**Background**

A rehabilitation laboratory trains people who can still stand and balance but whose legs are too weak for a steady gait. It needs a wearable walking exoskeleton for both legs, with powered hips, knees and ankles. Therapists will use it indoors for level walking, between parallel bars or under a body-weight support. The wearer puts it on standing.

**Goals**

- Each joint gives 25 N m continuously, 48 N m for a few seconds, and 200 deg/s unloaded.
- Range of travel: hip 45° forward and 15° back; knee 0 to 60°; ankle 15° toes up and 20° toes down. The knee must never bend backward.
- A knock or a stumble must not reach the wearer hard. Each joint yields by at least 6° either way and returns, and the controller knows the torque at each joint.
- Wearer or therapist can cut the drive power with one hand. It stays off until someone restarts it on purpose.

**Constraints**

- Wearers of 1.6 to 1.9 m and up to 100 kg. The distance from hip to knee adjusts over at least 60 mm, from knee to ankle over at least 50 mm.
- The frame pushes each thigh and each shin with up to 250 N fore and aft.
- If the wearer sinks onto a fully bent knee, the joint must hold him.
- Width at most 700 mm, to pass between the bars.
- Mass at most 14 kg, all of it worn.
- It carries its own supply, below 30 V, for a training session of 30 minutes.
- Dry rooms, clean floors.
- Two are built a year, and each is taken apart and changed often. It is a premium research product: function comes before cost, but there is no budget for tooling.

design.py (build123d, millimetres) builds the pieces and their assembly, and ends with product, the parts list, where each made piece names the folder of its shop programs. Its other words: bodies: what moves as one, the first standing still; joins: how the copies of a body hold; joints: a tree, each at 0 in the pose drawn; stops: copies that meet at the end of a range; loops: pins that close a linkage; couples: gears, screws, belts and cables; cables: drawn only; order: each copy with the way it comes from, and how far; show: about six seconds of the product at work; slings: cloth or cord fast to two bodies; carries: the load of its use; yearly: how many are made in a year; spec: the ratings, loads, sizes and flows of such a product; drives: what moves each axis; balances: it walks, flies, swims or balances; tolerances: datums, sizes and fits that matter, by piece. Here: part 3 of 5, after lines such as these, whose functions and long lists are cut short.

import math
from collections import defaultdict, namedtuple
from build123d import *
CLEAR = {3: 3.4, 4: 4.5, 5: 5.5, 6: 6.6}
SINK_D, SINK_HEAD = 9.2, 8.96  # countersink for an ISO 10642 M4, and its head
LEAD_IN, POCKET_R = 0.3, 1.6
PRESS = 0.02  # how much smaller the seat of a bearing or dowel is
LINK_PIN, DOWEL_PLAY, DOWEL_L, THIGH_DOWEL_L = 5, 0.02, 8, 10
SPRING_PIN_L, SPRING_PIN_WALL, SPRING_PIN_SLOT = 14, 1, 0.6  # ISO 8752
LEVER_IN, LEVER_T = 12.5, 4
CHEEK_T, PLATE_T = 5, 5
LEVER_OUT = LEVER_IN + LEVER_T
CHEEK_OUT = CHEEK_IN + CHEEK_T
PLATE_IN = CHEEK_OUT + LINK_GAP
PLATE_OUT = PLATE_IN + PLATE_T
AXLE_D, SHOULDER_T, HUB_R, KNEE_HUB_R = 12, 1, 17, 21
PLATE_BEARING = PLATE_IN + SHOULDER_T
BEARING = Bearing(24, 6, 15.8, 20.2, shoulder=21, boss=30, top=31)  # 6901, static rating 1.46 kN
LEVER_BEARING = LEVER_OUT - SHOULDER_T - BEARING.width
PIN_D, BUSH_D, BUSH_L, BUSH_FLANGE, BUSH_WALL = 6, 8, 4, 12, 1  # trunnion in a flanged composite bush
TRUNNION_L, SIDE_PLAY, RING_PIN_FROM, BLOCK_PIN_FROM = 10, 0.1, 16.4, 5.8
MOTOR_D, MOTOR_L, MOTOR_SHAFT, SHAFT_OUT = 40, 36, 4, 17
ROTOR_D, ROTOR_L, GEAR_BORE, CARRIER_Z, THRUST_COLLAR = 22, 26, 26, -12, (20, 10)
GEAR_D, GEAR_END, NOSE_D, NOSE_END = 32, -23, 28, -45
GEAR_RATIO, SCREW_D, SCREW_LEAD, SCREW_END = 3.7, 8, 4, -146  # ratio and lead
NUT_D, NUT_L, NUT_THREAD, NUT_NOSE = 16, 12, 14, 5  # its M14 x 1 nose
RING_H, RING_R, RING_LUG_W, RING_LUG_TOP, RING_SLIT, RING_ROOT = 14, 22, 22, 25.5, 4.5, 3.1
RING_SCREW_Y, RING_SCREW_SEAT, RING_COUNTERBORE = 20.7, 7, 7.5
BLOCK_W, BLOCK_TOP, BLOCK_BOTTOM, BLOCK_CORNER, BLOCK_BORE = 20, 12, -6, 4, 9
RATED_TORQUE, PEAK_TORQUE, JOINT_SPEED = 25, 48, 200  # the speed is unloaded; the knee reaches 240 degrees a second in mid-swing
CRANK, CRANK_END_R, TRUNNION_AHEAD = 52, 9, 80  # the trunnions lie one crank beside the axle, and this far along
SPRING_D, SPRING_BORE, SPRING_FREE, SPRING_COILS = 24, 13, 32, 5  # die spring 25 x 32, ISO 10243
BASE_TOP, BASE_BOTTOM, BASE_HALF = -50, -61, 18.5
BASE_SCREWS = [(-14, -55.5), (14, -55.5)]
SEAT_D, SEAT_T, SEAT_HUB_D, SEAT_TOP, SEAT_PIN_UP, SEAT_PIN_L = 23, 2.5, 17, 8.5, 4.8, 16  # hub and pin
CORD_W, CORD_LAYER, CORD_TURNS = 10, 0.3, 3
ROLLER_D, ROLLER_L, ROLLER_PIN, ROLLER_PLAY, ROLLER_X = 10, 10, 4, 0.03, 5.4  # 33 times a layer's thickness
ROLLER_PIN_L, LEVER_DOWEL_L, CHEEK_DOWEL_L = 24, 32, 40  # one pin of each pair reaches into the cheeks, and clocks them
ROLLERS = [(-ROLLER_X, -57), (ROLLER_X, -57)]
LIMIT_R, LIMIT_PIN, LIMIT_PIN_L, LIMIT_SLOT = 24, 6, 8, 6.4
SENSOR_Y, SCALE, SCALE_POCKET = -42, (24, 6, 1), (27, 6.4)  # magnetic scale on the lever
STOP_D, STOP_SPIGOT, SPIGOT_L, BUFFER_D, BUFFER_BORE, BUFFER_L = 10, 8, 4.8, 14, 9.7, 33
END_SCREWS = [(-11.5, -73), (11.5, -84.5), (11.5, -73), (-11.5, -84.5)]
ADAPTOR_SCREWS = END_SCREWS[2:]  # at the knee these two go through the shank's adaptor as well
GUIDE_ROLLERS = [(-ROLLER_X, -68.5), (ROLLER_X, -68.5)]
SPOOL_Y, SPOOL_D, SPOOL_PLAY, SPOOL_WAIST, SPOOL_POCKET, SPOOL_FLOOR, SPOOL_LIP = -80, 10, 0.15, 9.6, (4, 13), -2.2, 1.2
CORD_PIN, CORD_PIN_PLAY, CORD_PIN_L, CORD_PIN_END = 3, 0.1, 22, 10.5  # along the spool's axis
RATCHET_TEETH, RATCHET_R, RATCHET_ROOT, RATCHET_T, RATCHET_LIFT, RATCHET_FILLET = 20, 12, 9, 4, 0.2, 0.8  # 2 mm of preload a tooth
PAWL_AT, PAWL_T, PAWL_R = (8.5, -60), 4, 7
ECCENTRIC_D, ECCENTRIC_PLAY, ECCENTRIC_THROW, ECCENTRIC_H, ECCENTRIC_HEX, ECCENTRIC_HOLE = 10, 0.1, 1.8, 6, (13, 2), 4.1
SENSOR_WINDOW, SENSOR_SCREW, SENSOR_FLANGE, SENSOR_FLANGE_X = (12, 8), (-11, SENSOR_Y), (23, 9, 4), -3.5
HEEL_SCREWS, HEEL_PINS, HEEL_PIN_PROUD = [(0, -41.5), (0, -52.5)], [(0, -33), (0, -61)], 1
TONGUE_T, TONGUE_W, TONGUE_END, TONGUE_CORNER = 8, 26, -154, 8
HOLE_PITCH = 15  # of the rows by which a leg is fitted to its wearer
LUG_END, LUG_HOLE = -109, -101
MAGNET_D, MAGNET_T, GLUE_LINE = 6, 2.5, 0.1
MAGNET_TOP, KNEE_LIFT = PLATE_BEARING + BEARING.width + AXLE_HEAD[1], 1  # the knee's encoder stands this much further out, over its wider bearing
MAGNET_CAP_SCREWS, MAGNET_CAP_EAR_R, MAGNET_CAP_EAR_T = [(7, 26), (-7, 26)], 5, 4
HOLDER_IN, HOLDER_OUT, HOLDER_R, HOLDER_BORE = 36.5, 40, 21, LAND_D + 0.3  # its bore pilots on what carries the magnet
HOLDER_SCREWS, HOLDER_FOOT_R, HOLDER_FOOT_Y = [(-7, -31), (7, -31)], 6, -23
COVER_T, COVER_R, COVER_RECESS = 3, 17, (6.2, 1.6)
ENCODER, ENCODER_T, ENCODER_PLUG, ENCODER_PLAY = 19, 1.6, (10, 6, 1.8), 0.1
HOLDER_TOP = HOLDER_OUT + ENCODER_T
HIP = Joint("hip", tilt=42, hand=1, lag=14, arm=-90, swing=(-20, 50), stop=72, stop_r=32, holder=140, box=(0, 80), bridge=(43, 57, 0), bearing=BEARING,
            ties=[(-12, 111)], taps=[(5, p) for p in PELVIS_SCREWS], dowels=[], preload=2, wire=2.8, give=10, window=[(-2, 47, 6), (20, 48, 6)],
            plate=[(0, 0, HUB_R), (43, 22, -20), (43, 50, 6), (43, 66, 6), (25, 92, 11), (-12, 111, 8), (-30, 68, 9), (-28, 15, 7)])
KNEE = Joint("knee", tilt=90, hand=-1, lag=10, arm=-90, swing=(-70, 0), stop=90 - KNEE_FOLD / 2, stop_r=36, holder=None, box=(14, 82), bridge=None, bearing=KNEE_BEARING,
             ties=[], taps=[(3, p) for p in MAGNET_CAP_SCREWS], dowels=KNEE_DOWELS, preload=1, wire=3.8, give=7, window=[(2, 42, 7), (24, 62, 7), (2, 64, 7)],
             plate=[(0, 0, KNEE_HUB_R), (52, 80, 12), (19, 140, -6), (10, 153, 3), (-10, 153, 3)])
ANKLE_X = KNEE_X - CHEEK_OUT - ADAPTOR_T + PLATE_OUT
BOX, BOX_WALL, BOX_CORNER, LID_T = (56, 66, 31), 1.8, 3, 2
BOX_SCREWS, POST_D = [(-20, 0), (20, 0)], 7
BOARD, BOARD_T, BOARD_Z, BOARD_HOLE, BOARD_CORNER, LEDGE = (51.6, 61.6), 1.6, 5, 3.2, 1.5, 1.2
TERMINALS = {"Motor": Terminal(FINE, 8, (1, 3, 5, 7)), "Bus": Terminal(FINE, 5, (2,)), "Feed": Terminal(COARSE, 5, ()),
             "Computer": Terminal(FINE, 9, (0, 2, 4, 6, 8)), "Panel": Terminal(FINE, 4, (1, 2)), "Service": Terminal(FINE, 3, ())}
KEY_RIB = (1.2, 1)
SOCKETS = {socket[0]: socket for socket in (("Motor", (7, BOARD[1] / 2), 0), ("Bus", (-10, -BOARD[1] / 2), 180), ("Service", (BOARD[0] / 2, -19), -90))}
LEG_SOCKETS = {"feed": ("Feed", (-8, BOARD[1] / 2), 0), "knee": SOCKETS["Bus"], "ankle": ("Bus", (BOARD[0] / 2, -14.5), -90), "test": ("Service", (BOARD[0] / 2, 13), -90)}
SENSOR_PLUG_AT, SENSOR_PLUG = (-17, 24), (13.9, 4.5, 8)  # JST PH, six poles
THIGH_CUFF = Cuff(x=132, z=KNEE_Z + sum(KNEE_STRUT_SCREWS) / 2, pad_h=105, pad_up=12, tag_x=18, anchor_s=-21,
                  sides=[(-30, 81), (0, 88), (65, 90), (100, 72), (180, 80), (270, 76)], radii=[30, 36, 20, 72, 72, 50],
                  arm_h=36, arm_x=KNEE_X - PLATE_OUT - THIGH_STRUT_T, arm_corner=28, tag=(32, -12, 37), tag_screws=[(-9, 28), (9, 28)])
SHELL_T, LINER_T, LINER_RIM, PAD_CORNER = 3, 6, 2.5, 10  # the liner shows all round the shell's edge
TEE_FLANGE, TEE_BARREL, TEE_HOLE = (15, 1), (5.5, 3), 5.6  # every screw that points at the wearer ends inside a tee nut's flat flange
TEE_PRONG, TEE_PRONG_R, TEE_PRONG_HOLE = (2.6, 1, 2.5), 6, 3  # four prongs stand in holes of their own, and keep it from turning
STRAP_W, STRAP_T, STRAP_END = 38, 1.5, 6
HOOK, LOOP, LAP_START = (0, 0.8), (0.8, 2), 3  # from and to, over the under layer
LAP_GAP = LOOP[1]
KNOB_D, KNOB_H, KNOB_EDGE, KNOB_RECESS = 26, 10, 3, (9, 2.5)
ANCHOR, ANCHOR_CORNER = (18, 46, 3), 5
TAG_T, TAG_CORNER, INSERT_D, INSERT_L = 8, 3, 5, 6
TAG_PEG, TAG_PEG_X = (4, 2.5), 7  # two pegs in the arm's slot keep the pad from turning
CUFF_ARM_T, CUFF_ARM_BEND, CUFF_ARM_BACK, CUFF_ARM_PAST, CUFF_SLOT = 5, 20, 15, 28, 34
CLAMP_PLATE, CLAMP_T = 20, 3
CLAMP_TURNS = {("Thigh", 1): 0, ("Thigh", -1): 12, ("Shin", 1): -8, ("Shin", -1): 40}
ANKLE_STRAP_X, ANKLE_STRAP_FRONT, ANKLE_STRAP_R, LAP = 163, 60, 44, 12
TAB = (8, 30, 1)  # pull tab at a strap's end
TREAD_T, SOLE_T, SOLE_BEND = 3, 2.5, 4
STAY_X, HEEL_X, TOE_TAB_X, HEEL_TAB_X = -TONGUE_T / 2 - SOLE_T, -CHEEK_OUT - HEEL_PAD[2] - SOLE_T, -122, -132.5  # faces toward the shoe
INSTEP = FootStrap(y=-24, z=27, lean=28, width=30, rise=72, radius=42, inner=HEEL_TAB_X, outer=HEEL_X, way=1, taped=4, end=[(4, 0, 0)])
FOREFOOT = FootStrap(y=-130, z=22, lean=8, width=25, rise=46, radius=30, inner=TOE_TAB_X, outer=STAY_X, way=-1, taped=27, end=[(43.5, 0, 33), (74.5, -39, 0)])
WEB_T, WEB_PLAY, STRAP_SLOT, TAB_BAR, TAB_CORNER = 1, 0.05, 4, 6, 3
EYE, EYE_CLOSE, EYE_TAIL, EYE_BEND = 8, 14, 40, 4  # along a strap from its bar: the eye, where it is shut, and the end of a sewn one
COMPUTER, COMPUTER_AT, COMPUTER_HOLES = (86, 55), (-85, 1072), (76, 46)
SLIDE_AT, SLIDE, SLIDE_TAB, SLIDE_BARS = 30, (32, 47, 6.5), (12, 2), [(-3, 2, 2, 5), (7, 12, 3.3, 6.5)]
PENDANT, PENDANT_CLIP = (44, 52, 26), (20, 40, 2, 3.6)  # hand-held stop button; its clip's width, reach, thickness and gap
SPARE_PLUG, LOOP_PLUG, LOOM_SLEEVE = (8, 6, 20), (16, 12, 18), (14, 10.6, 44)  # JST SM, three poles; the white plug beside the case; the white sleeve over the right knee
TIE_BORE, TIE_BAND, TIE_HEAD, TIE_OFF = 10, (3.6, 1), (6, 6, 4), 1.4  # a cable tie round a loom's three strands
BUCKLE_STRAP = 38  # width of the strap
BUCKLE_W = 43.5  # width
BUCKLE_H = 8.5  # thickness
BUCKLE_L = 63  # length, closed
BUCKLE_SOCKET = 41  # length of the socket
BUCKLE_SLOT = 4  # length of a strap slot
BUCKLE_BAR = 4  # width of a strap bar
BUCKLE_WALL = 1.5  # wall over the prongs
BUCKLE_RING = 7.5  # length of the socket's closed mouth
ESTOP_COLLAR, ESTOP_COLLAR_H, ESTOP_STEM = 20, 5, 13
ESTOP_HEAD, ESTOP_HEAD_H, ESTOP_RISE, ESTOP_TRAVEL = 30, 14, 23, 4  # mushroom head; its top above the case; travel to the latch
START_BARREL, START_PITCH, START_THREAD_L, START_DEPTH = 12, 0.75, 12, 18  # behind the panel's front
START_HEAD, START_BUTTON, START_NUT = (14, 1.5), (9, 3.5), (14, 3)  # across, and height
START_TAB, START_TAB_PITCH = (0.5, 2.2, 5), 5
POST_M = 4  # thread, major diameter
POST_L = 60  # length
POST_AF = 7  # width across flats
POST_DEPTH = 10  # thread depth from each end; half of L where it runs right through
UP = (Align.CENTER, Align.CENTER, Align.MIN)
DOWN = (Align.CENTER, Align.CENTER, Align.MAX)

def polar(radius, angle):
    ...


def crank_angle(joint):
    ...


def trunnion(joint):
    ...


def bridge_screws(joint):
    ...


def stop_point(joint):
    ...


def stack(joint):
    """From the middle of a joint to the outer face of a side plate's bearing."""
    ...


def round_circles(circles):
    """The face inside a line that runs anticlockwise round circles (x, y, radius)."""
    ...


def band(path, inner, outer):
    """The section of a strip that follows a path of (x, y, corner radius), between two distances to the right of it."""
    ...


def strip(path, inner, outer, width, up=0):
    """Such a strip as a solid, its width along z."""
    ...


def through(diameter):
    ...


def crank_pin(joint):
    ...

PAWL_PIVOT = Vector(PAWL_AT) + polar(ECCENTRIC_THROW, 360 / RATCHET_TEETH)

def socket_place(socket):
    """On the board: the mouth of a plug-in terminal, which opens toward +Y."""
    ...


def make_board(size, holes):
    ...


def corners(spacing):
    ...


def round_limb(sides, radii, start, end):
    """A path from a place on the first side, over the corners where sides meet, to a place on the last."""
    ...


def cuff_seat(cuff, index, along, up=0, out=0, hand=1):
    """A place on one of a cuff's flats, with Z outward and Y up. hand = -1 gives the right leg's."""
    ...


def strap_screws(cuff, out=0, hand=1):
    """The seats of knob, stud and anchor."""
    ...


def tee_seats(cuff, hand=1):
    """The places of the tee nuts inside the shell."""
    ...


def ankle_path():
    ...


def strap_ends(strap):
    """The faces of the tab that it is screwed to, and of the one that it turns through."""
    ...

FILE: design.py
# ================================================================ bought: drive and bearings
def make_motor():
    """Case and stator."""
    front = RING_H / 2
    with BuildPart() as motor:
        with Locations((0, 0, front)):
            Cylinder(MOTOR_D / 2, MOTOR_L, align=UP)
        chamfer(motor.edges().filter_by(GeomType.CIRCLE), 1)
        with Locations((0, 0, front + MOTOR_L / 2)):
            Cylinder(ROTOR_D / 2 + 0.5, ROTOR_L + 2, mode=Mode.SUBTRACT)
        through(MOTOR_SHAFT + 0.1)
        with Locations((0, 0, front + MOTOR_L)), PolarLocations(MOTOR_D / 2 - 5, 4, 45):
            Hole(1.25, 3)
    return motor.part


def make_motor_rotor():
    """Magnets and shaft; the shaft's front end is the gearhead's sun."""
    with BuildPart() as rotor:
        with Locations((0, 0, RING_H / 2 + MOTOR_L / 2)):
            Cylinder(ROTOR_D / 2, ROTOR_L)
        with Locations((0, 0, CARRIER_Z + 0.5)):
            Cylinder(MOTOR_SHAFT / 2, RING_H / 2 + MOTOR_L + SHAFT_OUT - CARRIER_Z - 0.5, align=UP)
    return rotor.part


def make_gearhead():
    """The ring gear's case."""
    with BuildPart() as gearhead:
        with Locations((0, 0, GEAR_END)):
            Cylinder(GEAR_D / 2, RING_H / 2 - GEAR_END, align=UP)
            Cylinder(GEAR_BORE / 2, -GEAR_END, align=UP, mode=Mode.SUBTRACT)
        through(MOTOR_SHAFT + 1)
    return gearhead.part


def make_thrust_housing():
    """The gearhead's nose, with the screw's preloaded thrust bearings."""
    with BuildPart() as nose:
        with Locations((0, 0, NOSE_END)):
            Cylinder(NOSE_D / 2, GEAR_END - NOSE_END, align=UP)
        chamfer(nose.edges().filter_by(GeomType.CIRCLE).sort_by(Axis.Z)[0], 1)
        with Locations((0, 0, (NOSE_END + GEAR_END) / 2)):
            Cylinder(THRUST_COLLAR[0] / 2 + 0.05, THRUST_COLLAR[1] + 0.1, mode=Mode.SUBTRACT)
        through(SCREW_D + 0.1)
    return nose.part


def make_ball_screw():
    """With its thrust collar and the planet carrier."""
    with BuildPart() as screw:
        with Locations((0, 0, SCREW_END)):
            Cylinder(SCREW_D / 2, CARRIER_Z - SCREW_END, align=UP)
        chamfer(screw.edges().filter_by(GeomType.CIRCLE).sort_by(Axis.Z)[0], 0.8)
        with Locations((0, 0, (NOSE_END + GEAR_END) / 2)):
            Cylinder(THRUST_COLLAR[0] / 2, THRUST_COLLAR[1])
        with Locations((0, 0, CARRIER_Z)):
            Cylinder(GEAR_BORE / 2 - 1, CARRIER_Z - GEAR_END - 1, align=DOWN)
    return screw.part


def make_ball_nut():
    with BuildPart() as nut:
        Cylinder(NUT_D / 2, NUT_L, align=UP)
        chamfer(nut.edges().filter_by(GeomType.CIRCLE).sort_by(Axis.Z)[-1], 0.5)
        Cylinder(NUT_THREAD / 2, NUT_NOSE, align=DOWN)
        through(SCREW_D)
    return nut.part


def make_inner_ring(bearing):
    with BuildPart() as ring:
        Cylinder(bearing.ring / 2, bearing.width, align=UP)
        through(AXLE_D)
    return ring.part


def make_outer_ring(bearing):
    """With balls and shields."""
    with BuildPart() as ring:
        Cylinder(bearing.d / 2, bearing.width, align=UP)
        through(bearing.shield)
        with Locations((0, 0, bearing.width / 2)):
            Cylinder(bearing.shield / 2, bearing.width - 2 * LEAD_IN)
        through(bearing.ring + 0.1)
    return ring.part


def make_bush():
    with BuildPart() as bush:
        Cylinder(BUSH_D / 2, BUSH_L - BUSH_WALL, align=DOWN)
        Cylinder(BUSH_FLANGE / 2, BUSH_WALL, align=UP)
        through(PIN_D + 0.03)
    return bush.part


def make_buffer():
    with BuildPart() as buffer:
        Cylinder(BUFFER_D / 2, BUFFER_L)
        through(BUFFER_BORE)
    return buffer.part


def make_die_spring(joint):
    """Rectangular wire with closed, ground ends, at its fitted length."""
    length, mean, end = SPRING_FREE - joint.preload, (SPRING_D + SPRING_BORE) / 4, joint.wire / 2
    pitch = (length - joint.wire - 0.4) / SPRING_COILS
    with BuildPart() as spring:
        with BuildSketch(Plane.XZ), Locations((mean, end + 0.2)):
            Rectangle((SPRING_D - SPRING_BORE) / 2 - 0.2, joint.wire)
        sweep(path=Edge.make_helix(pitch, pitch * SPRING_COILS, mean, center=(0, 0, end + 0.2)), is_frenet=True)
        with BuildSketch(Plane.XY, Plane.XY.offset(length - end)):
            Circle(SPRING_D / 2)
            Circle(SPRING_BORE / 2, mode=Mode.SUBTRACT)
        extrude(amount=end)
    return spring.part


# ================================================================ bought: cord, and hook and loop
def make_cord(joint):
    """From the seat's pin down between the rollers, and clockwise round the spool into its pocket."""
    layer, guide = CORD_LAYER, GUIDE_ROLLERS[1][1]
    top, core = BASE_TOP + SPRING_FREE - joint.preload + SEAT_PIN_UP, SPOOL_WAIST / 2
    wound = core + 2 * layer * CORD_TURNS
    last = wound - layer - WEB_PLAY
    lean = math.degrees(math.asin((ROLLER_X + last) / math.hypot(ROLLER_X, guide - SPOOL_Y)) - math.atan2(ROLLER_X, guide - SPOOL_Y))
    meets = Vector(0, SPOOL_Y) + polar(last, lean)
    with BuildPart() as cord:
        with BuildSketch():
            with Locations((0, SPOOL_Y)):
                Circle(wound)
                Circle(core, mode=Mode.SUBTRACT)
                Circle(CORD_PIN / 2 + layer)
                Rectangle(2 * layer, last, align=(Align.CENTER, Align.MIN))
                Circle(CORD_PIN / 2, mode=Mode.SUBTRACT)
            add(band([(0, BASE_TOP, 0), (0, guide - ROLLER_X * math.tan(math.radians(lean / 2)), ROLLER_X), (meets.X, meets.Y, 0)], -layer, layer))
            add(round_circles([(0, top, ROLLER_PIN / 2 + layer), (0, BASE_TOP, WEB_PLAY + layer)]))
            add(round_circles([(0, top, ROLLER_PIN / 2), (0, BASE_TOP, WEB_PLAY)]), mode=Mode.SUBTRACT)
        extrude(amount=CORD_W / 2, both=True)
    return cord.part


def make_tape(path, face, layer, width, way=1):
    """A hook or a loop tape in a lap. face: the under layer's outside, so far to the right of the path, or with way = -1 to its left."""
    with BuildPart() as tape:
        add(strip(path, way * (face + layer[0]), way * (face + layer[1]), width))
    return tape.part


def make_cuff_tape(cuff, layer):
    return make_tape(round_limb(cuff.sides[4:], cuff.radii[4:5], LAP_START, TAB[0]), SHELL_T + STRAP_T, layer, STRAP_W)


def make_ankle_tape(layer):
    return make_tape([*ankle_path()[:2], (LAP, -ANKLE_STRAP_FRONT, 0)], STRAP_T, layer, STRAP_W)

def make_foot_tape(strap, layer):
    screwed, turned = strap_ends(strap)
    far, end = turned + strap.way * (WEB_T / 2 + WEB_PLAY), (screwed + turned) / 2 + strap.way * strap.taped
    return make_tape([(far, EYE_CLOSE + WEB_T, 0), (far, strap.rise, strap.radius), (end, strap.rise, 0)], WEB_T / 2, layer, strap.width, -strap.way)


# ================================================================ bought: sensors and electrics
def make_disc(diameter, height, bore=0):
    """Magnets, washers, standoffs and the fuse holder, standing on z = 0."""
    with BuildPart() as disc:
        Cylinder(diameter / 2, height, align=UP)
        if bore:
            through(bore)
    return disc.part


def make_block(size):
    with BuildPart() as block:
        Box(*size, align=UP)
    return block.part


def make_encoder():
    """The board, its chip toward the magnet, and its plug."""
    with BuildPart() as encoder:
        Box(ENCODER, ENCODER, ENCODER_T, align=UP)
        Box(5, 4.4, 1, align=DOWN)
        with Locations((0, (ENCODER - ENCODER_PLUG[1]) / 2, ENCODER_T)):
            Box(*ENCODER_PLUG, align=UP)
    return encoder.part


def make_deflection_sensor():
    """A read head that reaches through the cheek to the lever's scale."""
    with BuildPart() as sensor:
        with BuildSketch(), Locations((SENSOR_FLANGE_X, 0)):
            RectangleRounded(*SENSOR_FLANGE[:2], 2)
        extrude(amount=SENSOR_FLANGE[2])
        with BuildSketch():
            RectangleRounded(SENSOR_WINDOW[0] - 0.2, SENSOR_WINDOW[1] - 0.2, POCKET_R)
        extrude(amount=-CHEEK_T)
        with Locations((SENSOR_SCREW[0], 0)):
            through(CLEAR[3])
    return sensor.part


def coding_keys(kind, play=0, mode=Mode.ADD):
    """The ribs under a socket's roof, or the grooves for them in its plug."""
    series, poles, keys = TERMINALS[kind]
    for key in keys:
        with Locations(((key - (poles - 1) / 2) * series.pitch, 0, series.high - 1)):
            Box(KEY_RIB[0] + 2 * play, series.plug_in, KEY_RIB[1] + play, align=(Align.CENTER, Align.MAX, Align.MAX), mode=mode)


def make_socket(kind):
    series, poles, _ = TERMINALS[kind]
    with BuildPart() as socket:
        Box(poles * series.pitch + 1.4, series.deep, series.high, align=(Align.CENTER, Align.MAX, Align.MIN))
        with Locations((0, 0, 1)):
            Box(poles * series.pitch, series.plug_in, series.high - 2, align=(Align.CENTER, Align.MAX, Align.MIN), mode=Mode.SUBTRACT)
        coding_keys(kind)
    return socket.part


def make_plug(kind):
    """The wires go in at its top."""
    series, poles, _ = TERMINALS[kind]
    with BuildPart() as plug:
        Box(poles * series.pitch, series.plug_out, series.plug_high, align=(Align.CENTER, Align.MIN, Align.MIN))
        chamfer(plug.edges().filter_by(Axis.X).group_by(Axis.Z)[-1].sort_by(Axis.Y)[-1], 2)
        with Locations((0, 0, 1)):
            Box(poles * series.pitch + 2 * PRESS, series.plug_in, series.high - 2, align=(Align.CENTER, Align.MAX, Align.MIN))
        coding_keys(kind, SIDE_PLAY, Mode.SUBTRACT)
        with Locations((0, series.plug_out / 2, series.plug_high)), GridLocations(series.pitch, 0, poles, 1):
            Box(2.4, 2.4, 3, mode=Mode.SUBTRACT)
    return plug.part


def make_computer():
    with BuildPart() as computer:
        add(make_board(COMPUTER, corners(COMPUTER_HOLES)))
        with Locations((0, 0, BOARD_T)):
            Box(15, 15, 1.5, align=UP)  # processor
            with GridLocations(0, COMPUTER[1] - 7, 1, 2):
                Box(58, 5, 8.5, align=UP)  # headers
            with Locations((10 - COMPUTER[0] / 2, 0)):
                Box(20, 16, 13.5, align=UP)  # network socket
    return computer.part


def make_rocker_switch():
    with BuildPart() as switch:
        Box(21, 15, 2, align=UP)
        Box(19, 12.7, 11, align=DOWN)
        with Locations((0, 0, -11)), GridLocations(7, 0, 2, 1):
            Box(0.8, 4.8, 6, align=DOWN)
        with BuildSketch(Plane.XZ):
            Polygon((-8, 2), (8, 2), (8, 5), (-8, 3), align=None)
        extrude(amount=5, both=True)
    return switch.part


def make_strap_slide():
    """A ladder lock: two rails, a tab to sew on, and two bars."""
    length, width, height = SLIDE
    front, slot = SLIDE_BARS[-1][1] - length, STRAP_W + 1
    with BuildPart() as slide:
        with BuildSketch(), Locations((front, 0)):
            RectangleRounded(length, width, TAG_CORNER, align=(Align.MIN, Align.CENTER))
        extrude(amount=height)
        with BuildSketch(Plane.XZ):
            Rectangle(4 * length, 4 * height)
            for first, last, under, over in [(front, front + SLIDE_TAB[0], 0, SLIDE_TAB[1]), *SLIDE_BARS]:
                with Locations((first, under)):
                    Rectangle(last - first, over - under, align=(Align.MIN, Align.MIN), mode=Mode.SUBTRACT)
        extrude(amount=slot / 2, both=True, mode=Mode.SUBTRACT)
    return slide.part


def make_cable_tie():
    with BuildPart() as tie:
        Cylinder(TIE_BORE / 2 + TIE_BAND[1], TIE_BAND[0])
        with Locations((TIE_BORE / 2, 0)):
            Box(*reversed(TIE_HEAD), align=(Align.MIN, Align.CENTER, Align.CENTER))
        through(TIE_BORE)
    return tie.part


def make_loom_sleeve():
    with BuildPart() as sleeve:
        Cylinder(LOOM_SLEEVE[0] / 2, LOOM_SLEEVE[2])
        through(LOOM_SLEEVE[1])
    return sleeve.part


# ================================================================ bought: fasteners
HEADS = {"ISO4762": {3: (5.5, 3, 2.5), 4: (7, 4, 3)}, "ISO7380": {3: (5.7, 1.65, 2), 4: (7.6, 2.2, 2.5), 5: (9.5, 2.75, 3), 6: (10.5, 3.3, 4)},
         "ISO10642": {4: (SINK_HEAD, 2.48, 2.5)}}  # diameter, height, key
NUTS = {4: (7, 2), 5: (8, 4.7), 6: (10, 5.2), 8: (13, 4)}  # across flats, height
COLLARS = {5: (7.5, 6.2), 6: (9.4, 7)}  # round a lock nut's nylon ring: diameter, top
WASHERS = {"Washer M4": (9, 0.8, 4.3), "Washer M5": (10, 1, 5.3), "Washer M6": (12, 1.6, 6.4), "Large washer M4": (12, 1, 4.3)}  # diameter, thickness, bore


def make_screw(standard, thread, length):
    diameter, height, key = HEADS[standard][thread]
    sunk = standard == "ISO10642"
    with BuildPart() as screw:
        Cylinder(thread / 2, length, align=DOWN)
        chamfer(screw.edges().filter_by(GeomType.CIRCLE).sort_by(Axis.Z)[0], 0.1 * thread)
        if sunk:
            Cone(thread / 2, diameter / 2, height, align=DOWN)
        else:
            Cylinder(diameter / 2, height, align=UP)
            fillet(screw.edges().filter_by(GeomType.CIRCLE).sort_by(Axis.Z)[-1], (0.85 if standard == "ISO7380" else 0.1) * height)
        with BuildSketch(Plane.XY.offset(0 if sunk else height)):
            RegularPolygon(key / 2, 6, major_radius=False)
        extrude(amount=-0.6 * height, mode=Mode.SUBTRACT)
    return screw.part


def make_nut(across, height, bore):
    with BuildPart() as nut:
        with BuildSketch():
            RegularPolygon(across / 2, 6, major_radius=False)
        extrude(amount=height)
        if bore in COLLARS:
            Cylinder(COLLARS[bore][0] / 2, COLLARS[bore][1], align=UP)
        through(bore)
    return nut.part


def make_tee_nut():
    with BuildPart() as nut:
        Cylinder(TEE_FLANGE[0] / 2, TEE_FLANGE[1], align=UP)
        chamfer(nut.edges().sort_by(Axis.Z)[-1], TEE_FLANGE[1] / 2)
        Cylinder(TEE_BARREL[0] / 2, TEE_BARREL[1], align=DOWN)
        with PolarLocations(TEE_PRONG_R, 4, 45):
            Box(*TEE_PRONG, align=DOWN)
        through(4)
    return nut.part


def make_insert():
    with BuildPart() as insert:
        Cylinder(INSERT_D / 2, INSERT_L, align=DOWN)
        through(4)
    return insert.part


def make_dowel(diameter, length):
    with BuildPart() as dowel:
        Cylinder(diameter / 2, length, align=UP)
        chamfer(dowel.edges().filter_by(GeomType.CIRCLE), 0.1 * diameter)
    return dowel.part


def make_spring_pin():
    """As it sits in its hole; free, it is 5.5 across."""
    with BuildPart() as pin:
        Cylinder(LINK_PIN / 2, SPRING_PIN_L, align=DOWN)
        chamfer(pin.edges().filter_by(GeomType.CIRCLE), SPRING_PIN_WALL / 2)
        through(LINK_PIN - 2 * SPRING_PIN_WALL)
        Box(SPRING_PIN_SLOT, LINK_PIN, SPRING_PIN_L, align=(Align.CENTER, Align.MAX, Align.MAX), mode=Mode.SUBTRACT)
    return pin.part


# ================================================================ bought: catalogue units
def make_buckle_socket():
    deep = BUCKLE_SOCKET - 1.6 * BUCKLE_BAR - BUCKLE_SLOT  # the pocket for the prongs
    with BuildPart() as socket:
        with BuildSketch():
            with Locations((-BUCKLE_SOCKET / 2, 0)):
                RectangleRounded(BUCKLE_SOCKET, BUCKLE_W, 0.1 * BUCKLE_W)
            for side in (-1, 1):  # bays where fingers reach the prongs
                with Locations((-BUCKLE_RING - 0.45 * (deep - BUCKLE_RING), side * BUCKLE_W * 0.62)):
                    Ellipse(0.42 * (deep - BUCKLE_RING), 0.27 * BUCKLE_W, mode=Mode.SUBTRACT)
        extrude(amount=BUCKLE_H)
        with BuildSketch(Plane.XZ):  # side view: thinner towards the strap
            Polygon((0, 0), (0, BUCKLE_H), (-deep * 0.7, BUCKLE_H), (-BUCKLE_SOCKET, 0.72 * BUCKLE_H), (-BUCKLE_SOCKET, 0.28 * BUCKLE_H), (-deep * 0.7, 0), align=None)
        extrude(amount=BUCKLE_W, both=True, mode=Mode.INTERSECT)
        fillet(socket.faces().sort_by(Axis.Z)[-1].edges() + socket.faces().sort_by(Axis.Z)[0].edges(), 0.06 * BUCKLE_H)
        with Locations((-deep / 2, 0, BUCKLE_H / 2)):
            Box(deep, 0.84 * BUCKLE_W, BUCKLE_H - 2 * BUCKLE_WALL, mode=Mode.SUBTRACT)
        with Locations((-BUCKLE_RING - 0.43 * (deep - BUCKLE_RING), 0, BUCKLE_H / 2)):  # the windows at the sides
            Box(0.86 * (deep - BUCKLE_RING), BUCKLE_W + 1, BUCKLE_H - 2 * BUCKLE_WALL, mode=Mode.SUBTRACT)
        with Locations((-BUCKLE_SOCKET + BUCKLE_BAR + BUCKLE_SLOT / 2, 0)):
            Box(BUCKLE_SLOT, BUCKLE_STRAP + 1, 3 * BUCKLE_H, mode=Mode.SUBTRACT)
    return socket.part


def make_buckle_plug():
    tip, base = BUCKLE_SOCKET - 1.6 * BUCKLE_BAR - BUCKLE_SLOT - 1, BUCKLE_L - BUCKLE_SOCKET
    arm, thick = 0.42 * BUCKLE_W - 0.2, 0.09 * BUCKLE_W
    with BuildPart() as plug:
        with BuildSketch(Plane.XY.offset(BUCKLE_WALL + 0.2)):
            for side in (-1, 1):  # prongs, each with a shoulder behind the socket's mouth
                with BuildLine():
                    Polyline((1, side * (arm - thick)), (1, side * arm), (-BUCKLE_RING - 0.2, side * arm), (-BUCKLE_RING - 0.2, side * BUCKLE_W / 2))
                    Spline((-BUCKLE_RING - 0.2, side * BUCKLE_W / 2), (-0.5 * (BUCKLE_RING + tip), side * 0.47 * BUCKLE_W), (-tip, side * 0.24 * BUCKLE_W))
                    Polyline((-tip, side * 0.24 * BUCKLE_W), (-tip, side * 0.17 * BUCKLE_W), (-0.5 * (BUCKLE_RING + tip), side * (arm - thick)), (1, side * (arm - thick)))
                make_face()
            with Locations((1 - tip * 0.42, 0)):
                Rectangle(tip * 0.84, 0.12 * BUCKLE_W)  # the guide between them
        extrude(amount=BUCKLE_H - 2 * BUCKLE_WALL - 0.4)
        with BuildSketch(Plane.XZ):  # side view of the half that stays outside
            Polygon((0.1, 0), (0.1, BUCKLE_H), (0.2 * base, BUCKLE_H), (base, 0.7 * BUCKLE_H), (base, 0.3 * BUCKLE_H), (0.2 * base, 0), align=None)
        extrude(amount=BUCKLE_W / 2, both=True)
        fillet(plug.edges().group_by(Axis.X)[-1].filter_by(Axis.Z), 0.1 * BUCKLE_W)
        with Locations(*[(base - BUCKLE_BAR - BUCKLE_SLOT / 2 - k * (BUCKLE_BAR + BUCKLE_SLOT), 0) for k in (0, 1)]):
            Box(BUCKLE_SLOT, BUCKLE_STRAP + 1, 3 * BUCKLE_H, mode=Mode.SUBTRACT)
    return plug.part


def make_estop_body():
    """The case with its two contacts, and a clip that slides sideways over the strap under it."""
    (length, width, height), (clip_w, reach, clip_t, gap) = PENDANT, PENDANT_CLIP
    with BuildPart() as body:
        with BuildSketch():
            RectangleRounded(length, width, 6)
        extrude(amount=height)
        fillet(body.edges().group_by(Axis.Z)[-1], 3)
        with Locations((0, 0, height)):
            Cylinder(ESTOP_COLLAR / 2, ESTOP_COLLAR_H, align=UP)
            with Locations((0, 0, ESTOP_COLLAR_H)):
                Cylinder(ESTOP_STEM / 2 + 0.15, 2 * ESTOP_TRAVEL + 2, mode=Mode.SUBTRACT)  # the head's stem slides here
        with Locations((0, width / 2, 0)):
            Box(clip_w, reach, gap + clip_t, align=(Align.CENTER, Align.MAX, Align.MAX))
            with Locations((0, -clip_t)):
                Box(clip_w, reach, gap, align=(Align.CENTER, Align.MAX, Align.MAX), mode=Mode.SUBTRACT)
    return body.part


def make_estop_head():
    with BuildPart() as head:
        with Locations((0, 0, ESTOP_RISE)):
            Cylinder(ESTOP_HEAD / 2, ESTOP_HEAD_H, align=DOWN)
        fillet(head.edges().group_by(Axis.Z)[-1], 0.5 * ESTOP_HEAD_H)
        fillet(head.edges().group_by(Axis.Z)[0], 1.5)
        with Locations((0, 0, ESTOP_COLLAR_H - 1)):
            Cylinder(ESTOP_STEM / 2, ESTOP_RISE - ESTOP_COLLAR_H - 2, align=UP)
    return head.part


def make_start_button():
    with BuildPart() as button:
        Cylinder(START_HEAD[0] / 2, START_HEAD[1], align=UP)
        chamfer(button.edges().sort_by(Axis.Z)[-1], 0.8)
        Cylinder(START_BUTTON[0] / 2, START_BUTTON[1], align=UP)
        Cylinder(START_BARREL / 2, START_THREAD_L, align=DOWN)
        Cylinder(START_BARREL / 2 - 1, START_DEPTH, align=DOWN)
        with Locations((0, 0, -START_DEPTH)), GridLocations(START_TAB_PITCH, 0, 2, 1):
            Box(*START_TAB, align=DOWN)
    return button.part


def make_case_post():
    up = (Align.CENTER, Align.CENTER, Align.MIN)
    with BuildPart() as standoff:
        Cylinder(0.59 * POST_AF, POST_L, align=up)
        chamfer(standoff.edges().filter_by(GeomType.CIRCLE), 0.08 * POST_AF)  # turned ends, which cut the hexagon's corners
        with BuildSketch():
            RegularPolygon(POST_AF / 2, 6, major_radius=False, rotation=30)
        extrude(amount=POST_L, mode=Mode.INTERSECT)
        with Locations((0, 0, 0), (0, 0, POST_L - POST_DEPTH)):
            Cylinder(POST_M / 2, POST_DEPTH, align=up, mode=Mode.SUBTRACT)  # threads, at their major diameter
    return standoff.part


def make_gland(size):
    with BuildPart() as gland:
        Cylinder(size.d / 2, size.thread, align=DOWN)
        Cylinder(size.across / 2 - 0.5, size.height, align=UP)
        fillet(gland.edges().filter_by(GeomType.CIRCLE).sort_by(Axis.Z)[-1], size.d / 5)
        with BuildSketch():
            RegularPolygon(size.across / 2, 6, major_radius=False)
        extrude(amount=size.hex_h)
        through(size.bore)
    return gland.part


def make_jack():
    with BuildPart() as jack:
        Cylinder(5, 2, align=UP)
        Cylinder(4, 8, align=DOWN)
        Cylinder(3.25, 13, align=DOWN)
        with Locations((0, 0, 2)):
            Cylinder(2.8, 9, align=DOWN, mode=Mode.SUBTRACT)
        Cylinder(1, 8, align=DOWN)
    return jack.part


# ================================================================ putting it together
PLACES, BODIES, JOINS, ORDER = defaultdict(list), defaultdict(list, pelvis=[]), [], []
JOINTS, STOPS, LOOPS, COUPLES, DRIVES, SLINGS, CABLES = [], [], [], [], [], [], []
OVER, FLIP = Rot(X=180), Rot(Y=180)
SCREW_NAMES = {"ISO4762": "Cap screw", "ISO7380": "Button screw", "ISO10642": "Sunk screw"}


def point(place, *at):
    return [round(v, 4) for v in (place * Pos(*at)).position]


def way(place, *direction):
    return [round(v, 6) for v in ((place * Pos(*direction)).position - place.position).normalized()]


def copy(name, body, place):
    PLACES[name].append(place)
    BODIES[body].append(made := f"{name}-{len(PLACES[name])}")
    return made


class Group:
    """What is built on one bench, step by step. A piece comes along its own +Z unless another way is given."""

    def __init__(self, name):
        self.name, self.steps = name, []

    def put(self, copies, direction, travel, **how):
        self.steps.append({"put": copies, **(how or ({"from": direction, "travel": travel} if self.steps else {}))})

    def fit(self, name, body, *places, comes=(0, 0, 1), travel=40, join=None, **how):
        """Copies of one piece in one step. join: (the copy that holds them, how)."""
        copies = [copy(name, body, place) for place in places]
        self.put(copies, way(places[0], *comes), travel, **how)
        JOINS.extend([made, *join] for made in copies if join)
        return copies[0]

    def screws(self, standard, thread, length, body, *places):
        sink = Pos(Z=(SINK_HEAD - SINK_D) / 2 if standard == "ISO10642" else 0)
        return self.fit(f"{SCREW_NAMES[standard]} M{thread}x{length}", body, *[place * sink for place in places], travel=length + 5)

    def bearing(self, place, seat, outer_body, inner_body, name="Bearing"):
        rings = [copy(f"{name} outer ring", outer_body, place), copy(f"{name} inner ring", inner_body, place)]
        self.put(rings, way(place, 0, 0, 1), 20)
        JOINS.append([rings[0], seat, "press"])

    def take(self, group, direction=None, travel=80, **how):
        ORDER.append({"group": group.name, "steps": group.steps})
        self.put([f"@{group.name}"], direction, travel, **how)


def facing(frame, side):
    """The frame with its Z to that side of the joint."""
    return frame if side > 0 else frame * OVER


def at_side(frame, xy, z, side):
    """A place that looks out of the module, at a distance z from its middle plane."""
    return facing(frame * Pos(xy[0], xy[1], side * z), side)


def mount_box(bench, name, body, place, kind, plugs):
    """A joint's or a leg's board in its box. plugs: the piece that goes into each socket."""
    on_board, card, box = place * Pos(Z=BOARD_Z), Group(f"{name} board"), Group(f"{name} box")
    board, sockets = card.fit(f"{kind} board", body, on_board), SOCKETS if kind == "Joint" else LEG_SOCKETS
    mouths = {port: on_board * socket_place(socket) for port, socket in sockets.items()}
    headers = {port: card.fit(f"{socket[0]} socket", body, mouths[port], join=(board, "solder")) for port, socket in sockets.items()}
    if kind == "Joint":
        card.fit("Sensor plug", body, on_board * Pos(*SENSOR_PLUG_AT, BOARD_T), join=(board, "solder"))
    box.fit("Box" if kind == "Joint" else "Leg box", body, place)
    box.take(card, way(place, 0, 0, 1), 40)
    box.fit("Box lid", body, place * Pos(Z=BOX[2] - LID_T))
    for port, plug in plugs.items():
        box.fit(plug, body, mouths[port], comes=(0, 1, 0), travel=20, join=(headers[port], "press"))
    bench.take(box, way(place, 0, 0, 1), 40)
    bench.screws("ISO4762", 3, 35, body, *[place * Pos(x, y, BOX[2]) for x, y in BOX_SCREWS])


def build_drive(name, case, nut_frame):
    """Spindle drive with its collar and nut block, each with two trunnion pins."""
    drive, collar, nut = Group(f"{name} drive"), Group(f"{name} collar"), f"{name} nut"
    parts = {part: copy(part, f"{name} {body}", case) for part, body in
             (("Motor", "drive"), ("Gearhead", "drive"), ("Thrust housing", "drive"), ("Motor rotor", "rotor"), ("Ball screw", "screw"))}
    parts["Ball nut"] = copy("Ball nut", nut, nut_frame * Pos(Z=BLOCK_TOP))
    drive.put(list(parts.values()), None, 0)
    ring = collar.fit("Drive ring", f"{name} drive", case)
    for turn in (90, -90):
        collar.fit("Trunnion pin", f"{name} drive", case * Rot(Y=turn) * Pos(Z=RING_PIN_FROM), travel=15, join=(ring, "press"))
    drive.take(collar, way(case, 0, 0, -1), 165)
    drive.screws("ISO4762", 4, 16, f"{name} drive", case * Pos(RING_SCREW_SEAT, RING_SCREW_Y, 0) * Rot(Y=90))
    JOINS.append([ring, parts["Gearhead"], "clamp"])
    block = drive.fit("Nut block", nut, nut_frame, comes=(0, 0, -1), travel=90)
    for turn in (90, -90):
        drive.fit("Trunnion pin", nut, nut_frame * Rot(Y=turn) * Pos(Z=BLOCK_PIN_FROM), travel=15, join=(block, "press"))
    return drive, parts


def fit_rollers(bench, body, frame, holder, points, comes, dowel, length):
    for (x, y), pin, pin_length in zip(points, (dowel, "Roller pin"), (length, ROLLER_PIN_L)):
        bench.fit("Roller", body, frame * Pos(x, y), comes=comes, travel=15)
        bench.fit(pin, body, frame * Pos(x, y, -pin_length / 2), comes=(0, 0, -1), travel=45, join=(holder, "press"))


def build_lever(joint, name, arm, out, output):
    """The lever's two halves; the outer one carries spring and rollers. Also gives the outer limit pin, and the seat with its place."""
    body, halves, pins = f"{name} lever", {}, {}
    for side in (-out, out):
        half = halves[side] = Group(f"{name} lever {'right' if side > 0 else 'left'} cheek")
        cheek = half.fit(f"{'Right' if side > 0 else 'Left'} {joint.name} lever", body, arm)
        half.bearing(facing(arm * Pos(Z=side * (LEVER_BEARING + BEARING.width)), -side), cheek, body, output)
        half.fit("Bush", body, facing(arm * Pos(crank_pin(joint)) * Pos(Z=side * LEVER_IN), -side), travel=10, join=(cheek, "press"))
        pins[side] = half.fit("Limit pin", body, at_side(arm, (0, -LIMIT_R), LEVER_IN, side), travel=15, join=(cheek, "press"))
        if side == out:
            half.fit("Magnetic scale", body, at_side(arm, (0, SENSOR_Y), LEVER_OUT - SCALE[2], side), travel=10, join=(cheek, "glue"))
    unit, upright = Group(f"{name} spring unit"), arm * Pos(Y=BASE_TOP) * Rot(X=-90)
    base, top = unit.fit("Spring base", body, arm), upright * Pos(Z=SPRING_FREE - joint.preload)
    spring = unit.fit("Knee spring" if joint is KNEE else "Spring", body, upright)
    seat = unit.fit("Spring seat", body, top, join=(spring, "rests"))
    JOINS.append([spring, base, "rests"])
    fit_rollers(unit, body, arm, base, ROLLERS, (0, -1, 0), "Lever dowel", LEVER_DOWEL_L)
    halves[out].take(unit, way(arm, 0, 0, -out), 40)
    halves[out].screws("ISO10642", 4, 10, body, *[at_side(arm, p, LEVER_OUT, out) for p in BASE_SCREWS])
    return halves, pins[out], seat, top


def build_output(joint, name, link, body):
    """The output link's outer half, with all that winds and holds the cord. +Z of link is outward."""
    output, face = Group(f"{name} output link"), link * Pos(Z=CHEEK_OUT)
    block = output.fit(f"{joint.name.capitalize()} block", body, link)
    cheek = output.fit("Knee outer cheek" if joint is KNEE else "Outer cheek", body, link)
    output.screws("ISO10642", 4, 12, body, *[face * Pos(*p) for p in END_SCREWS])
    output.fit("Spool", body, link * Pos(Y=SPOOL_Y), travel=50)
    fit_rollers(output, body, link, block, GUIDE_ROLLERS, (0, 1, 0), "Cheek dowel", CHEEK_DOWEL_L)
    output.fit("Pawl", body, face, travel=15)
    output.fit("Pawl spring", body, face * Pos(PAWL_PIVOT) * Pos(Z=PAWL_T), travel=15)
    output.fit("Pawl eccentric", body, face * Pos(PAWL_PIVOT) * Rot(Z=360 / RATCHET_TEETH), travel=15)
    output.screws("ISO4762", 4, 12, body, face * Pos(*PAWL_AT, ECCENTRIC_H + ECCENTRIC_HEX[1]))
    output.fit("Deflection sensor", body, face * Pos(Y=SENSOR_Y), travel=15)
    output.screws("ISO7380", 3, 8, body, face * Pos(*SENSOR_SCREW, SENSOR_FLANGE[2]))
    return output, cheek, block


def build_module(joint, name, frame, out, upper, lower):
    """One actuator between the bodies upper and lower. out: the side of frame that is away from the wearer.
    It is stacked on its axle from the outer side in, so that the cord goes in from the open side, between links that already stand in their places.
    The axle lines up each pair of plates while their last screws are tightened."""
    arm, lever = frame * Rot(Z=joint.arm + 90), f"{name} lever"
    link = arm if out > 0 else arm * FLIP
    pivot, pin = trunnion(joint), polar(CRANK, crank_angle(joint))
    along = (pivot - pin).normalized()
    case = frame * Location(Plane(pivot, x_dir=(0, 0, -joint.hand), z_dir=along))
    reach = (pivot - pin).length
    drive, parts = build_drive(name, case, case * Pos(Z=-reach))
    levers, limit_pin, seat, seat_place = build_lever(joint, name, arm, out, lower)
    output, cheek, block = build_output(joint, name, link, lower)

    module, inward, plates = Group(name), way(frame, 0, 0, -out), {}
    for side in (out, -out):
        half = plates[side] = Group(f"{name} {'right' if side > 0 else 'left'} plate")
        plate = half.fit(f"{'Right' if side > 0 else 'Left'} {joint.name} plate", upper, frame)
        half.bearing(at_side(frame, (0, 0), PLATE_BEARING, side), plate, upper, lower, "Knee bearing" if joint is KNEE else "Bearing")
        half.fit("Bush", upper, facing(frame * Pos(pivot) * Pos(Z=side * PLATE_IN), -side), travel=10, join=(plate, "press"))
        if side != out and joint.dowels:
            half.fit("Thigh dowel" if joint is KNEE else "Shank dowel", upper, *[at_side(frame, (0, y), PLATE_IN, side) for y in joint.dowels], travel=15, join=(plate, "press"))

    def screw_plate(side):
        module.screws("ISO4762" if joint is HIP else "ISO10642", 4, 12, upper, *[at_side(frame, p, PLATE_OUT, side) for p in bridge_screws(joint)])
        if joint.ties:
            module.screws("ISO10642", 4, 12, upper, *[at_side(frame, p, PLATE_OUT, side) for p in joint.ties])

    axle = module.fit("Knee axle" if joint is KNEE else "Axle", lower, link)
    module.take(plates[out], inward, 70)
    module.fit("Bridge" if joint.bridge else "Knee bridge", upper, frame * Location(joint.bridge[:2], joint.bridge[2]) if joint.bridge else frame, comes=(0, 0, -out), travel=60)
    if joint.ties:
        module.fit("Tie bar", upper, *[frame * Pos(*p) for p in joint.ties], comes=(0, 0, -out), travel=60)
    screw_plate(out)
    stop_bar = module.fit("Stop bar", upper, frame * Pos(stop_point(joint)), comes=(0, 0, -out), travel=60)
    module.take(output, inward, 70)
    module.fit("Stop buffer", upper, frame * Pos(stop_point(joint)), comes=(0, 0, -out), travel=50, join=(stop_bar, "press"))
    module.take(levers[out], inward, 60)
    # The slack sling is drawn down through seat, spring and both pairs of rollers on a wire hook. Its two pins go in by hand from the open side.
    cord = module.fit("Knee cord" if joint is KNEE else "Cord", lower, link, in_place="threaded")
    module.fit("Seat pin", lever, seat_place * Pos(0, SEAT_PIN_L / 2, SEAT_PIN_UP) * Rot(X=90), comes=(0, 0, -out), travel=25, join=(seat, "glue"))
    module.fit("Cord pin", lower, link * Pos(0, SPOOL_Y, CORD_PIN_END) * OVER, travel=30)
    # The spool now winds up the slack against its pawl, and the cord holds spring and seat while the joint is closed.
    module.fit("Axle spacer", lower, link, comes=(0, 0, -1), travel=45)
    module.take(drive, inward, 60)
    module.take(levers[-out], inward, 40)
    module.screws("ISO10642", 4, 10, lever, *[at_side(arm, p, LEVER_OUT, -out) for p in BASE_SCREWS])
    inner_cheek = module.fit("Inner cheek" if joint is HIP else f"{joint.name.capitalize()} inner cheek", lower, link, comes=(0, 0, -1))
    module.screws("ISO10642", 4, 12, lower, *[at_side(link, p, CHEEK_OUT, -1) for p in END_SCREWS if joint is not KNEE or p not in ADAPTOR_SCREWS])
    module.take(plates[-out], inward, 40)
    screw_plate(-out)
    module.fit("Axle cap", lower, at_side(link, (0, 0), stack(joint), -1), travel=20)
    # The spool is wound on to the preload, the eccentric trims that, and this screw locks it.
    module.screws("ISO10642", 4, 10, lower, at_side(link, (0, SPOOL_Y), CHEEK_OUT, -1))
    SLINGS.append([cord, lever, lower])

    if joint.holder:
        holder, rider = frame * Rot(Z=joint.holder + 90) * (FLIP if out < 0 else Pos()), upper
        module.fit("Magnet", lower, link * Pos(Z=MAGNET_TOP - MAGNET_T), travel=10, join=(axle, "glue"))
    else:
        holder, rider = link * Pos(Z=KNEE_LIFT), lower
        cap = module.fit("Magnet cap", upper, link, travel=20)
        module.screws("ISO7380", 3, 8, upper, *[link * Pos(x, y, PLATE_OUT + MAGNET_CAP_EAR_T) for x, y in MAGNET_CAP_SCREWS])
        module.fit("Magnet", upper, holder * Pos(Z=MAGNET_TOP - MAGNET_T), travel=10, join=(cap, "glue"))
    module.fit("Encoder holder" if joint.holder else "Knee encoder holder", rider, holder, travel=25)
    module.fit("Encoder", rider, holder * Pos(Z=HOLDER_OUT), travel=10)
    module.fit("Encoder cover", rider, holder * Pos(Z=HOLDER_TOP), travel=10)
    module.screws("ISO7380", 3, 20 if joint.holder else 25, rider, *[holder * Pos(x, y, HOLDER_TOP + COVER_T - COVER_RECESS[1]) for x, y in HOLDER_SCREWS])
    box = at_side(frame, joint.box, PLATE_OUT, out)
    mount_box(module, name, upper, box, "Joint", {port: f"{port} plug" for port in SOCKETS if port != "Service" or name == "right hip"})

    # Flexion of hip and knee, and toes up, are positive.
    sign = -1 if joint is KNEE else 1
    axis, centre, up = way(frame, 0, 0, sign), point(frame, 0, 0, 0), way(case, 0, 0, 1)
    strokes = [reach - (pivot - polar(CRANK, crank_angle(joint) + a)).length for a in joint.swing]
    JOINTS.extend([
        {"name": name, "type": "hinge", "on": upper, "moves": lever, "at": centre, "axis": axis, "range": sorted(sign * a for a in joint.swing)},
        {"name": f"{name} spring", "type": "hinge", "on": lever, "moves": lower, "at": centre, "axis": axis, "range": [-joint.give, joint.give], "holds_by": "load", "lifted": True,
         **({"after": {name: 2 * joint.give}} if joint is KNEE else {})},  # a straight knee lies on its stop, and gives one way only
        {"name": f"{name} trunnion", "type": "hinge", "on": upper, "moves": f"{name} drive", "at": point(case, 0, 0, 0), "axis": axis},
        {"name": f"{name} nut", "type": "slide", "on": f"{name} drive", "moves": f"{name} nut", "at": point(case, 0, 0, -reach), "axis": up, "range": [round(min(strokes) - 1, 1), round(max(strokes) + 1, 1)]},
        {"name": f"{name} screw", "type": "hinge", "on": f"{name} drive", "moves": f"{name} screw", "at": point(case, 0, 0, NOSE_END), "axis": up},
        {"name": f"{name} rotor", "type": "hinge", "on": f"{name} drive", "moves": f"{name} rotor", "at": point(case, 0, 0, RING_H), "axis": up}])
    STOPS.extend({"joint": f"{name} spring", "at": end, "between": [limit_pin, cheek]} for end in (-joint.give, joint.give))
    if joint is KNEE:
        STOPS.append({"joint": name, "at": 0, "between": [cheek, stop_bar]})
    LOOPS.append({"between": [f"{name} nut", lever], "at": point(case, 0, 0, -reach), "axis": axis})
    COUPLES.extend([
        {"follows": f"{name} screw", "drive": f"{name} nut", "ratio": -360 / SCREW_LEAD, "between": [parts["Ball screw"], parts["Ball nut"]], "unit": True},
        {"follows": f"{name} rotor", "drive": f"{name} screw", "ratio": GEAR_RATIO, "between": [parts["Motor rotor"], parts["Ball screw"]], "unit": True}])
    DRIVES.append({"joint": name, "by": [parts["Motor"], parts["Motor rotor"]], "rated": RATED_TORQUE, "peak": PEAK_TORQUE, "speed": JOINT_SPEED, "brake": False})
    return Module(module, frame, link, case, holder, box, rider, block, inner_cheek, plate)


Module = namedtuple("Module", "group frame link case holder box rider block inner_cheek inner_plate")


def sewn(name, body, place, *tapes, comes=(0, 0, 1), travel=60):
    """A strap with its hook and loop tapes, sewn aside. Gives the group and the strap."""
    group = Group(f"{body} {name.lower()}")
    strap = group.fit(name, body, place)
    for tape in tapes:
        group.fit(f"{name.split()[0]} {tape} tape", body, place, comes=comes, travel=travel, join=(strap, "sew"))
    return group, strap

def build_cuff(leg, cuff, kind, hand, body):
    """Pad, strap and fittings; then the clamp that holds them to the arm."""
    centre = Pos(hand * cuff.x, 0, cuff.z)
    flipped, group = centre if hand > 0 else centre * FLIP, Group(f"{body} cuff")
    tag_seat = centre * cuff_seat(cuff, 1, cuff.tag_x, 0, SHELL_T, hand)
    if cuff is THIGH_CUFF:
        side = "Left" if hand > 0 else "Right"
        shell_name, liner_name, pad = f"{side} thigh shell", f"{side} thigh liner", centre
        tag_name, tag_screw = "Blue thigh tag" if hand > 0 else "Red thigh tag", "ISO7380"
    else:
        shell_name, liner_name, pad, tag_name, tag_screw = "Shin shell", "Shin liner", flipped, "Shin tag", "ISO10642"
    shell = group.fit(shell_name, body, pad)
    for seat in tee_seats(cuff, hand):
        group.fit("Tee nut M4", body, centre * seat * OVER, travel=12)
    group.fit(tag_name, body, tag_seat)
    group.screws(tag_screw, 4, 12, body, *[tag_seat * Pos(x, y, TAG_T) for x, y in cuff.tag_screws])
    (tongue, _), (outer, strap) = sewn(f"{kind} tongue", body, flipped, "hook"), sewn(f"{kind} strap", body, flipped, "loop")
    if cuff is THIGH_CUFF:
        outer.fit("Pull tab", body, centre * cuff_seat(cuff, 5, TAB[0] / 2, 0, SHELL_T + 2 * STRAP_T + LAP_GAP, hand), travel=10, join=(strap, "sew"))
    for webbing in (tongue, outer):
        group.take(webbing, way(flipped, 0, 0, 1), 110)
    knob, stud, anchor = [centre * seat for seat in strap_screws(cuff, SHELL_T + STRAP_T, hand)]
    for name, seat, rise, length in (("Strap knob", knob, KNOB_H - KNOB_RECESS[1], 12), ("Washer M4", stud, WASHERS["Washer M4"][1], 6), ("Strap anchor", anchor, ANCHOR[2], 8)):
        group.fit(name, body, seat, travel=15)
        group.screws("ISO7380", 4, length, body, seat * Pos(Z=rise))
    group.fit(liner_name, body, pad, travel=130, join=(shell, "glue"))
    leg.fit(f"{kind} arm", body, flipped, comes=(-1, 0, 0))
    heads = [Pos(hand * (cuff.arm_x - CUFF_ARM_T), 0, cuff.z + up * HOLE_PITCH / 2) * Rot(Y=-90 * hand) for up in (1, -1)]
    leg.screws("ISO7380", 5, 25 if cuff is THIGH_CUFF else 14, body, *heads)
    leg.take(group, path=[[0, TAG_PEG[1] + 0.5, 0], [-200 * hand, 0, 0]])
    clamp = tag_seat * Pos(Z=TAG_T + CUFF_ARM_T)
    leg.fit("Clamp plate", body, clamp * Rot(Z=CLAMP_TURNS[kind, hand]), travel=10)
    leg.screws("ISO7380", 4, 20, body, clamp * Pos(Z=CLAMP_T))


def build_foot(leg, hand, body, ankle):
    link, side, ground = ankle.link, "Left" if hand > 0 else "Right", Pos(hand * ANKLE_X, 0, 0)
    foot = Group(f"{body} plate")
    plate = foot.fit(f"{side} foot plate", body, ground)
    foot.fit("Tread", body, ground if hand > 0 else ground * Pos(Z=TREAD_T) * FLIP, comes=(0, 0, -hand), travel=10, join=(plate, "glue"))
    leg.take(foot, [-hand, 0, 0], 60)
    heel = [at_side(link, p, -HEEL_X, -1) for p in HEEL_SCREWS]
    leg.fit("Washer M5", body, *heel, travel=10)
    leg.screws("ISO7380", 5, 16, body, *[p * Pos(Z=WASHERS["Washer M5"][1]) for p in heel])
    leg.fit("Spring pin", body, *[at_side(link, p, HEEL_PIN_PROUD - HEEL_X, -1) for p in HEEL_PINS], travel=20, join=(ankle.inner_cheek, "press"))
    leg.screws("ISO7380", 5, 20, body, at_side(link, (0, LUG_HOLE), -STAY_X, -1))
    leg.fit("Lock nut M5", body, at_side(link, (0, LUG_HOLE), TONGUE_T / 2, 1), travel=12)
    for name, strap in (("Instep strap", INSTEP), ("Forefoot strap", FOREFOOT)):
        place = ground * Pos(0, strap.y, strap.z) * Rot(X=90 + strap.lean) * (Pos() if hand > 0 else FLIP)
        webbing, arch = sewn(name, body, place, "hook", "loop")
        if strap is INSTEP:
            webbing.fit("Pull tab", body, place * Pos((strap.inner + strap.outer) / 2, strap.rise + 1.5 * WEB_T + LAP_GAP) * Rot(X=-90), travel=10, join=(arch, "sew"))
        leg.take(webbing, in_place="threaded")
        seat = place * Pos(strap_ends(strap)[0] - strap.way * WEB_T, 0) * Rot(Y=-90 * strap.way)
        leg.fit("Large washer M4", body, seat, travel=10)
        leg.screws("ISO7380", 4, 8, body, seat * Pos(Z=WASHERS["Large washer M4"][1]))
        leg.fit("Thin nut M4", body, seat * Pos(Z=-WEB_T - SOLE_T) * OVER, travel=10)
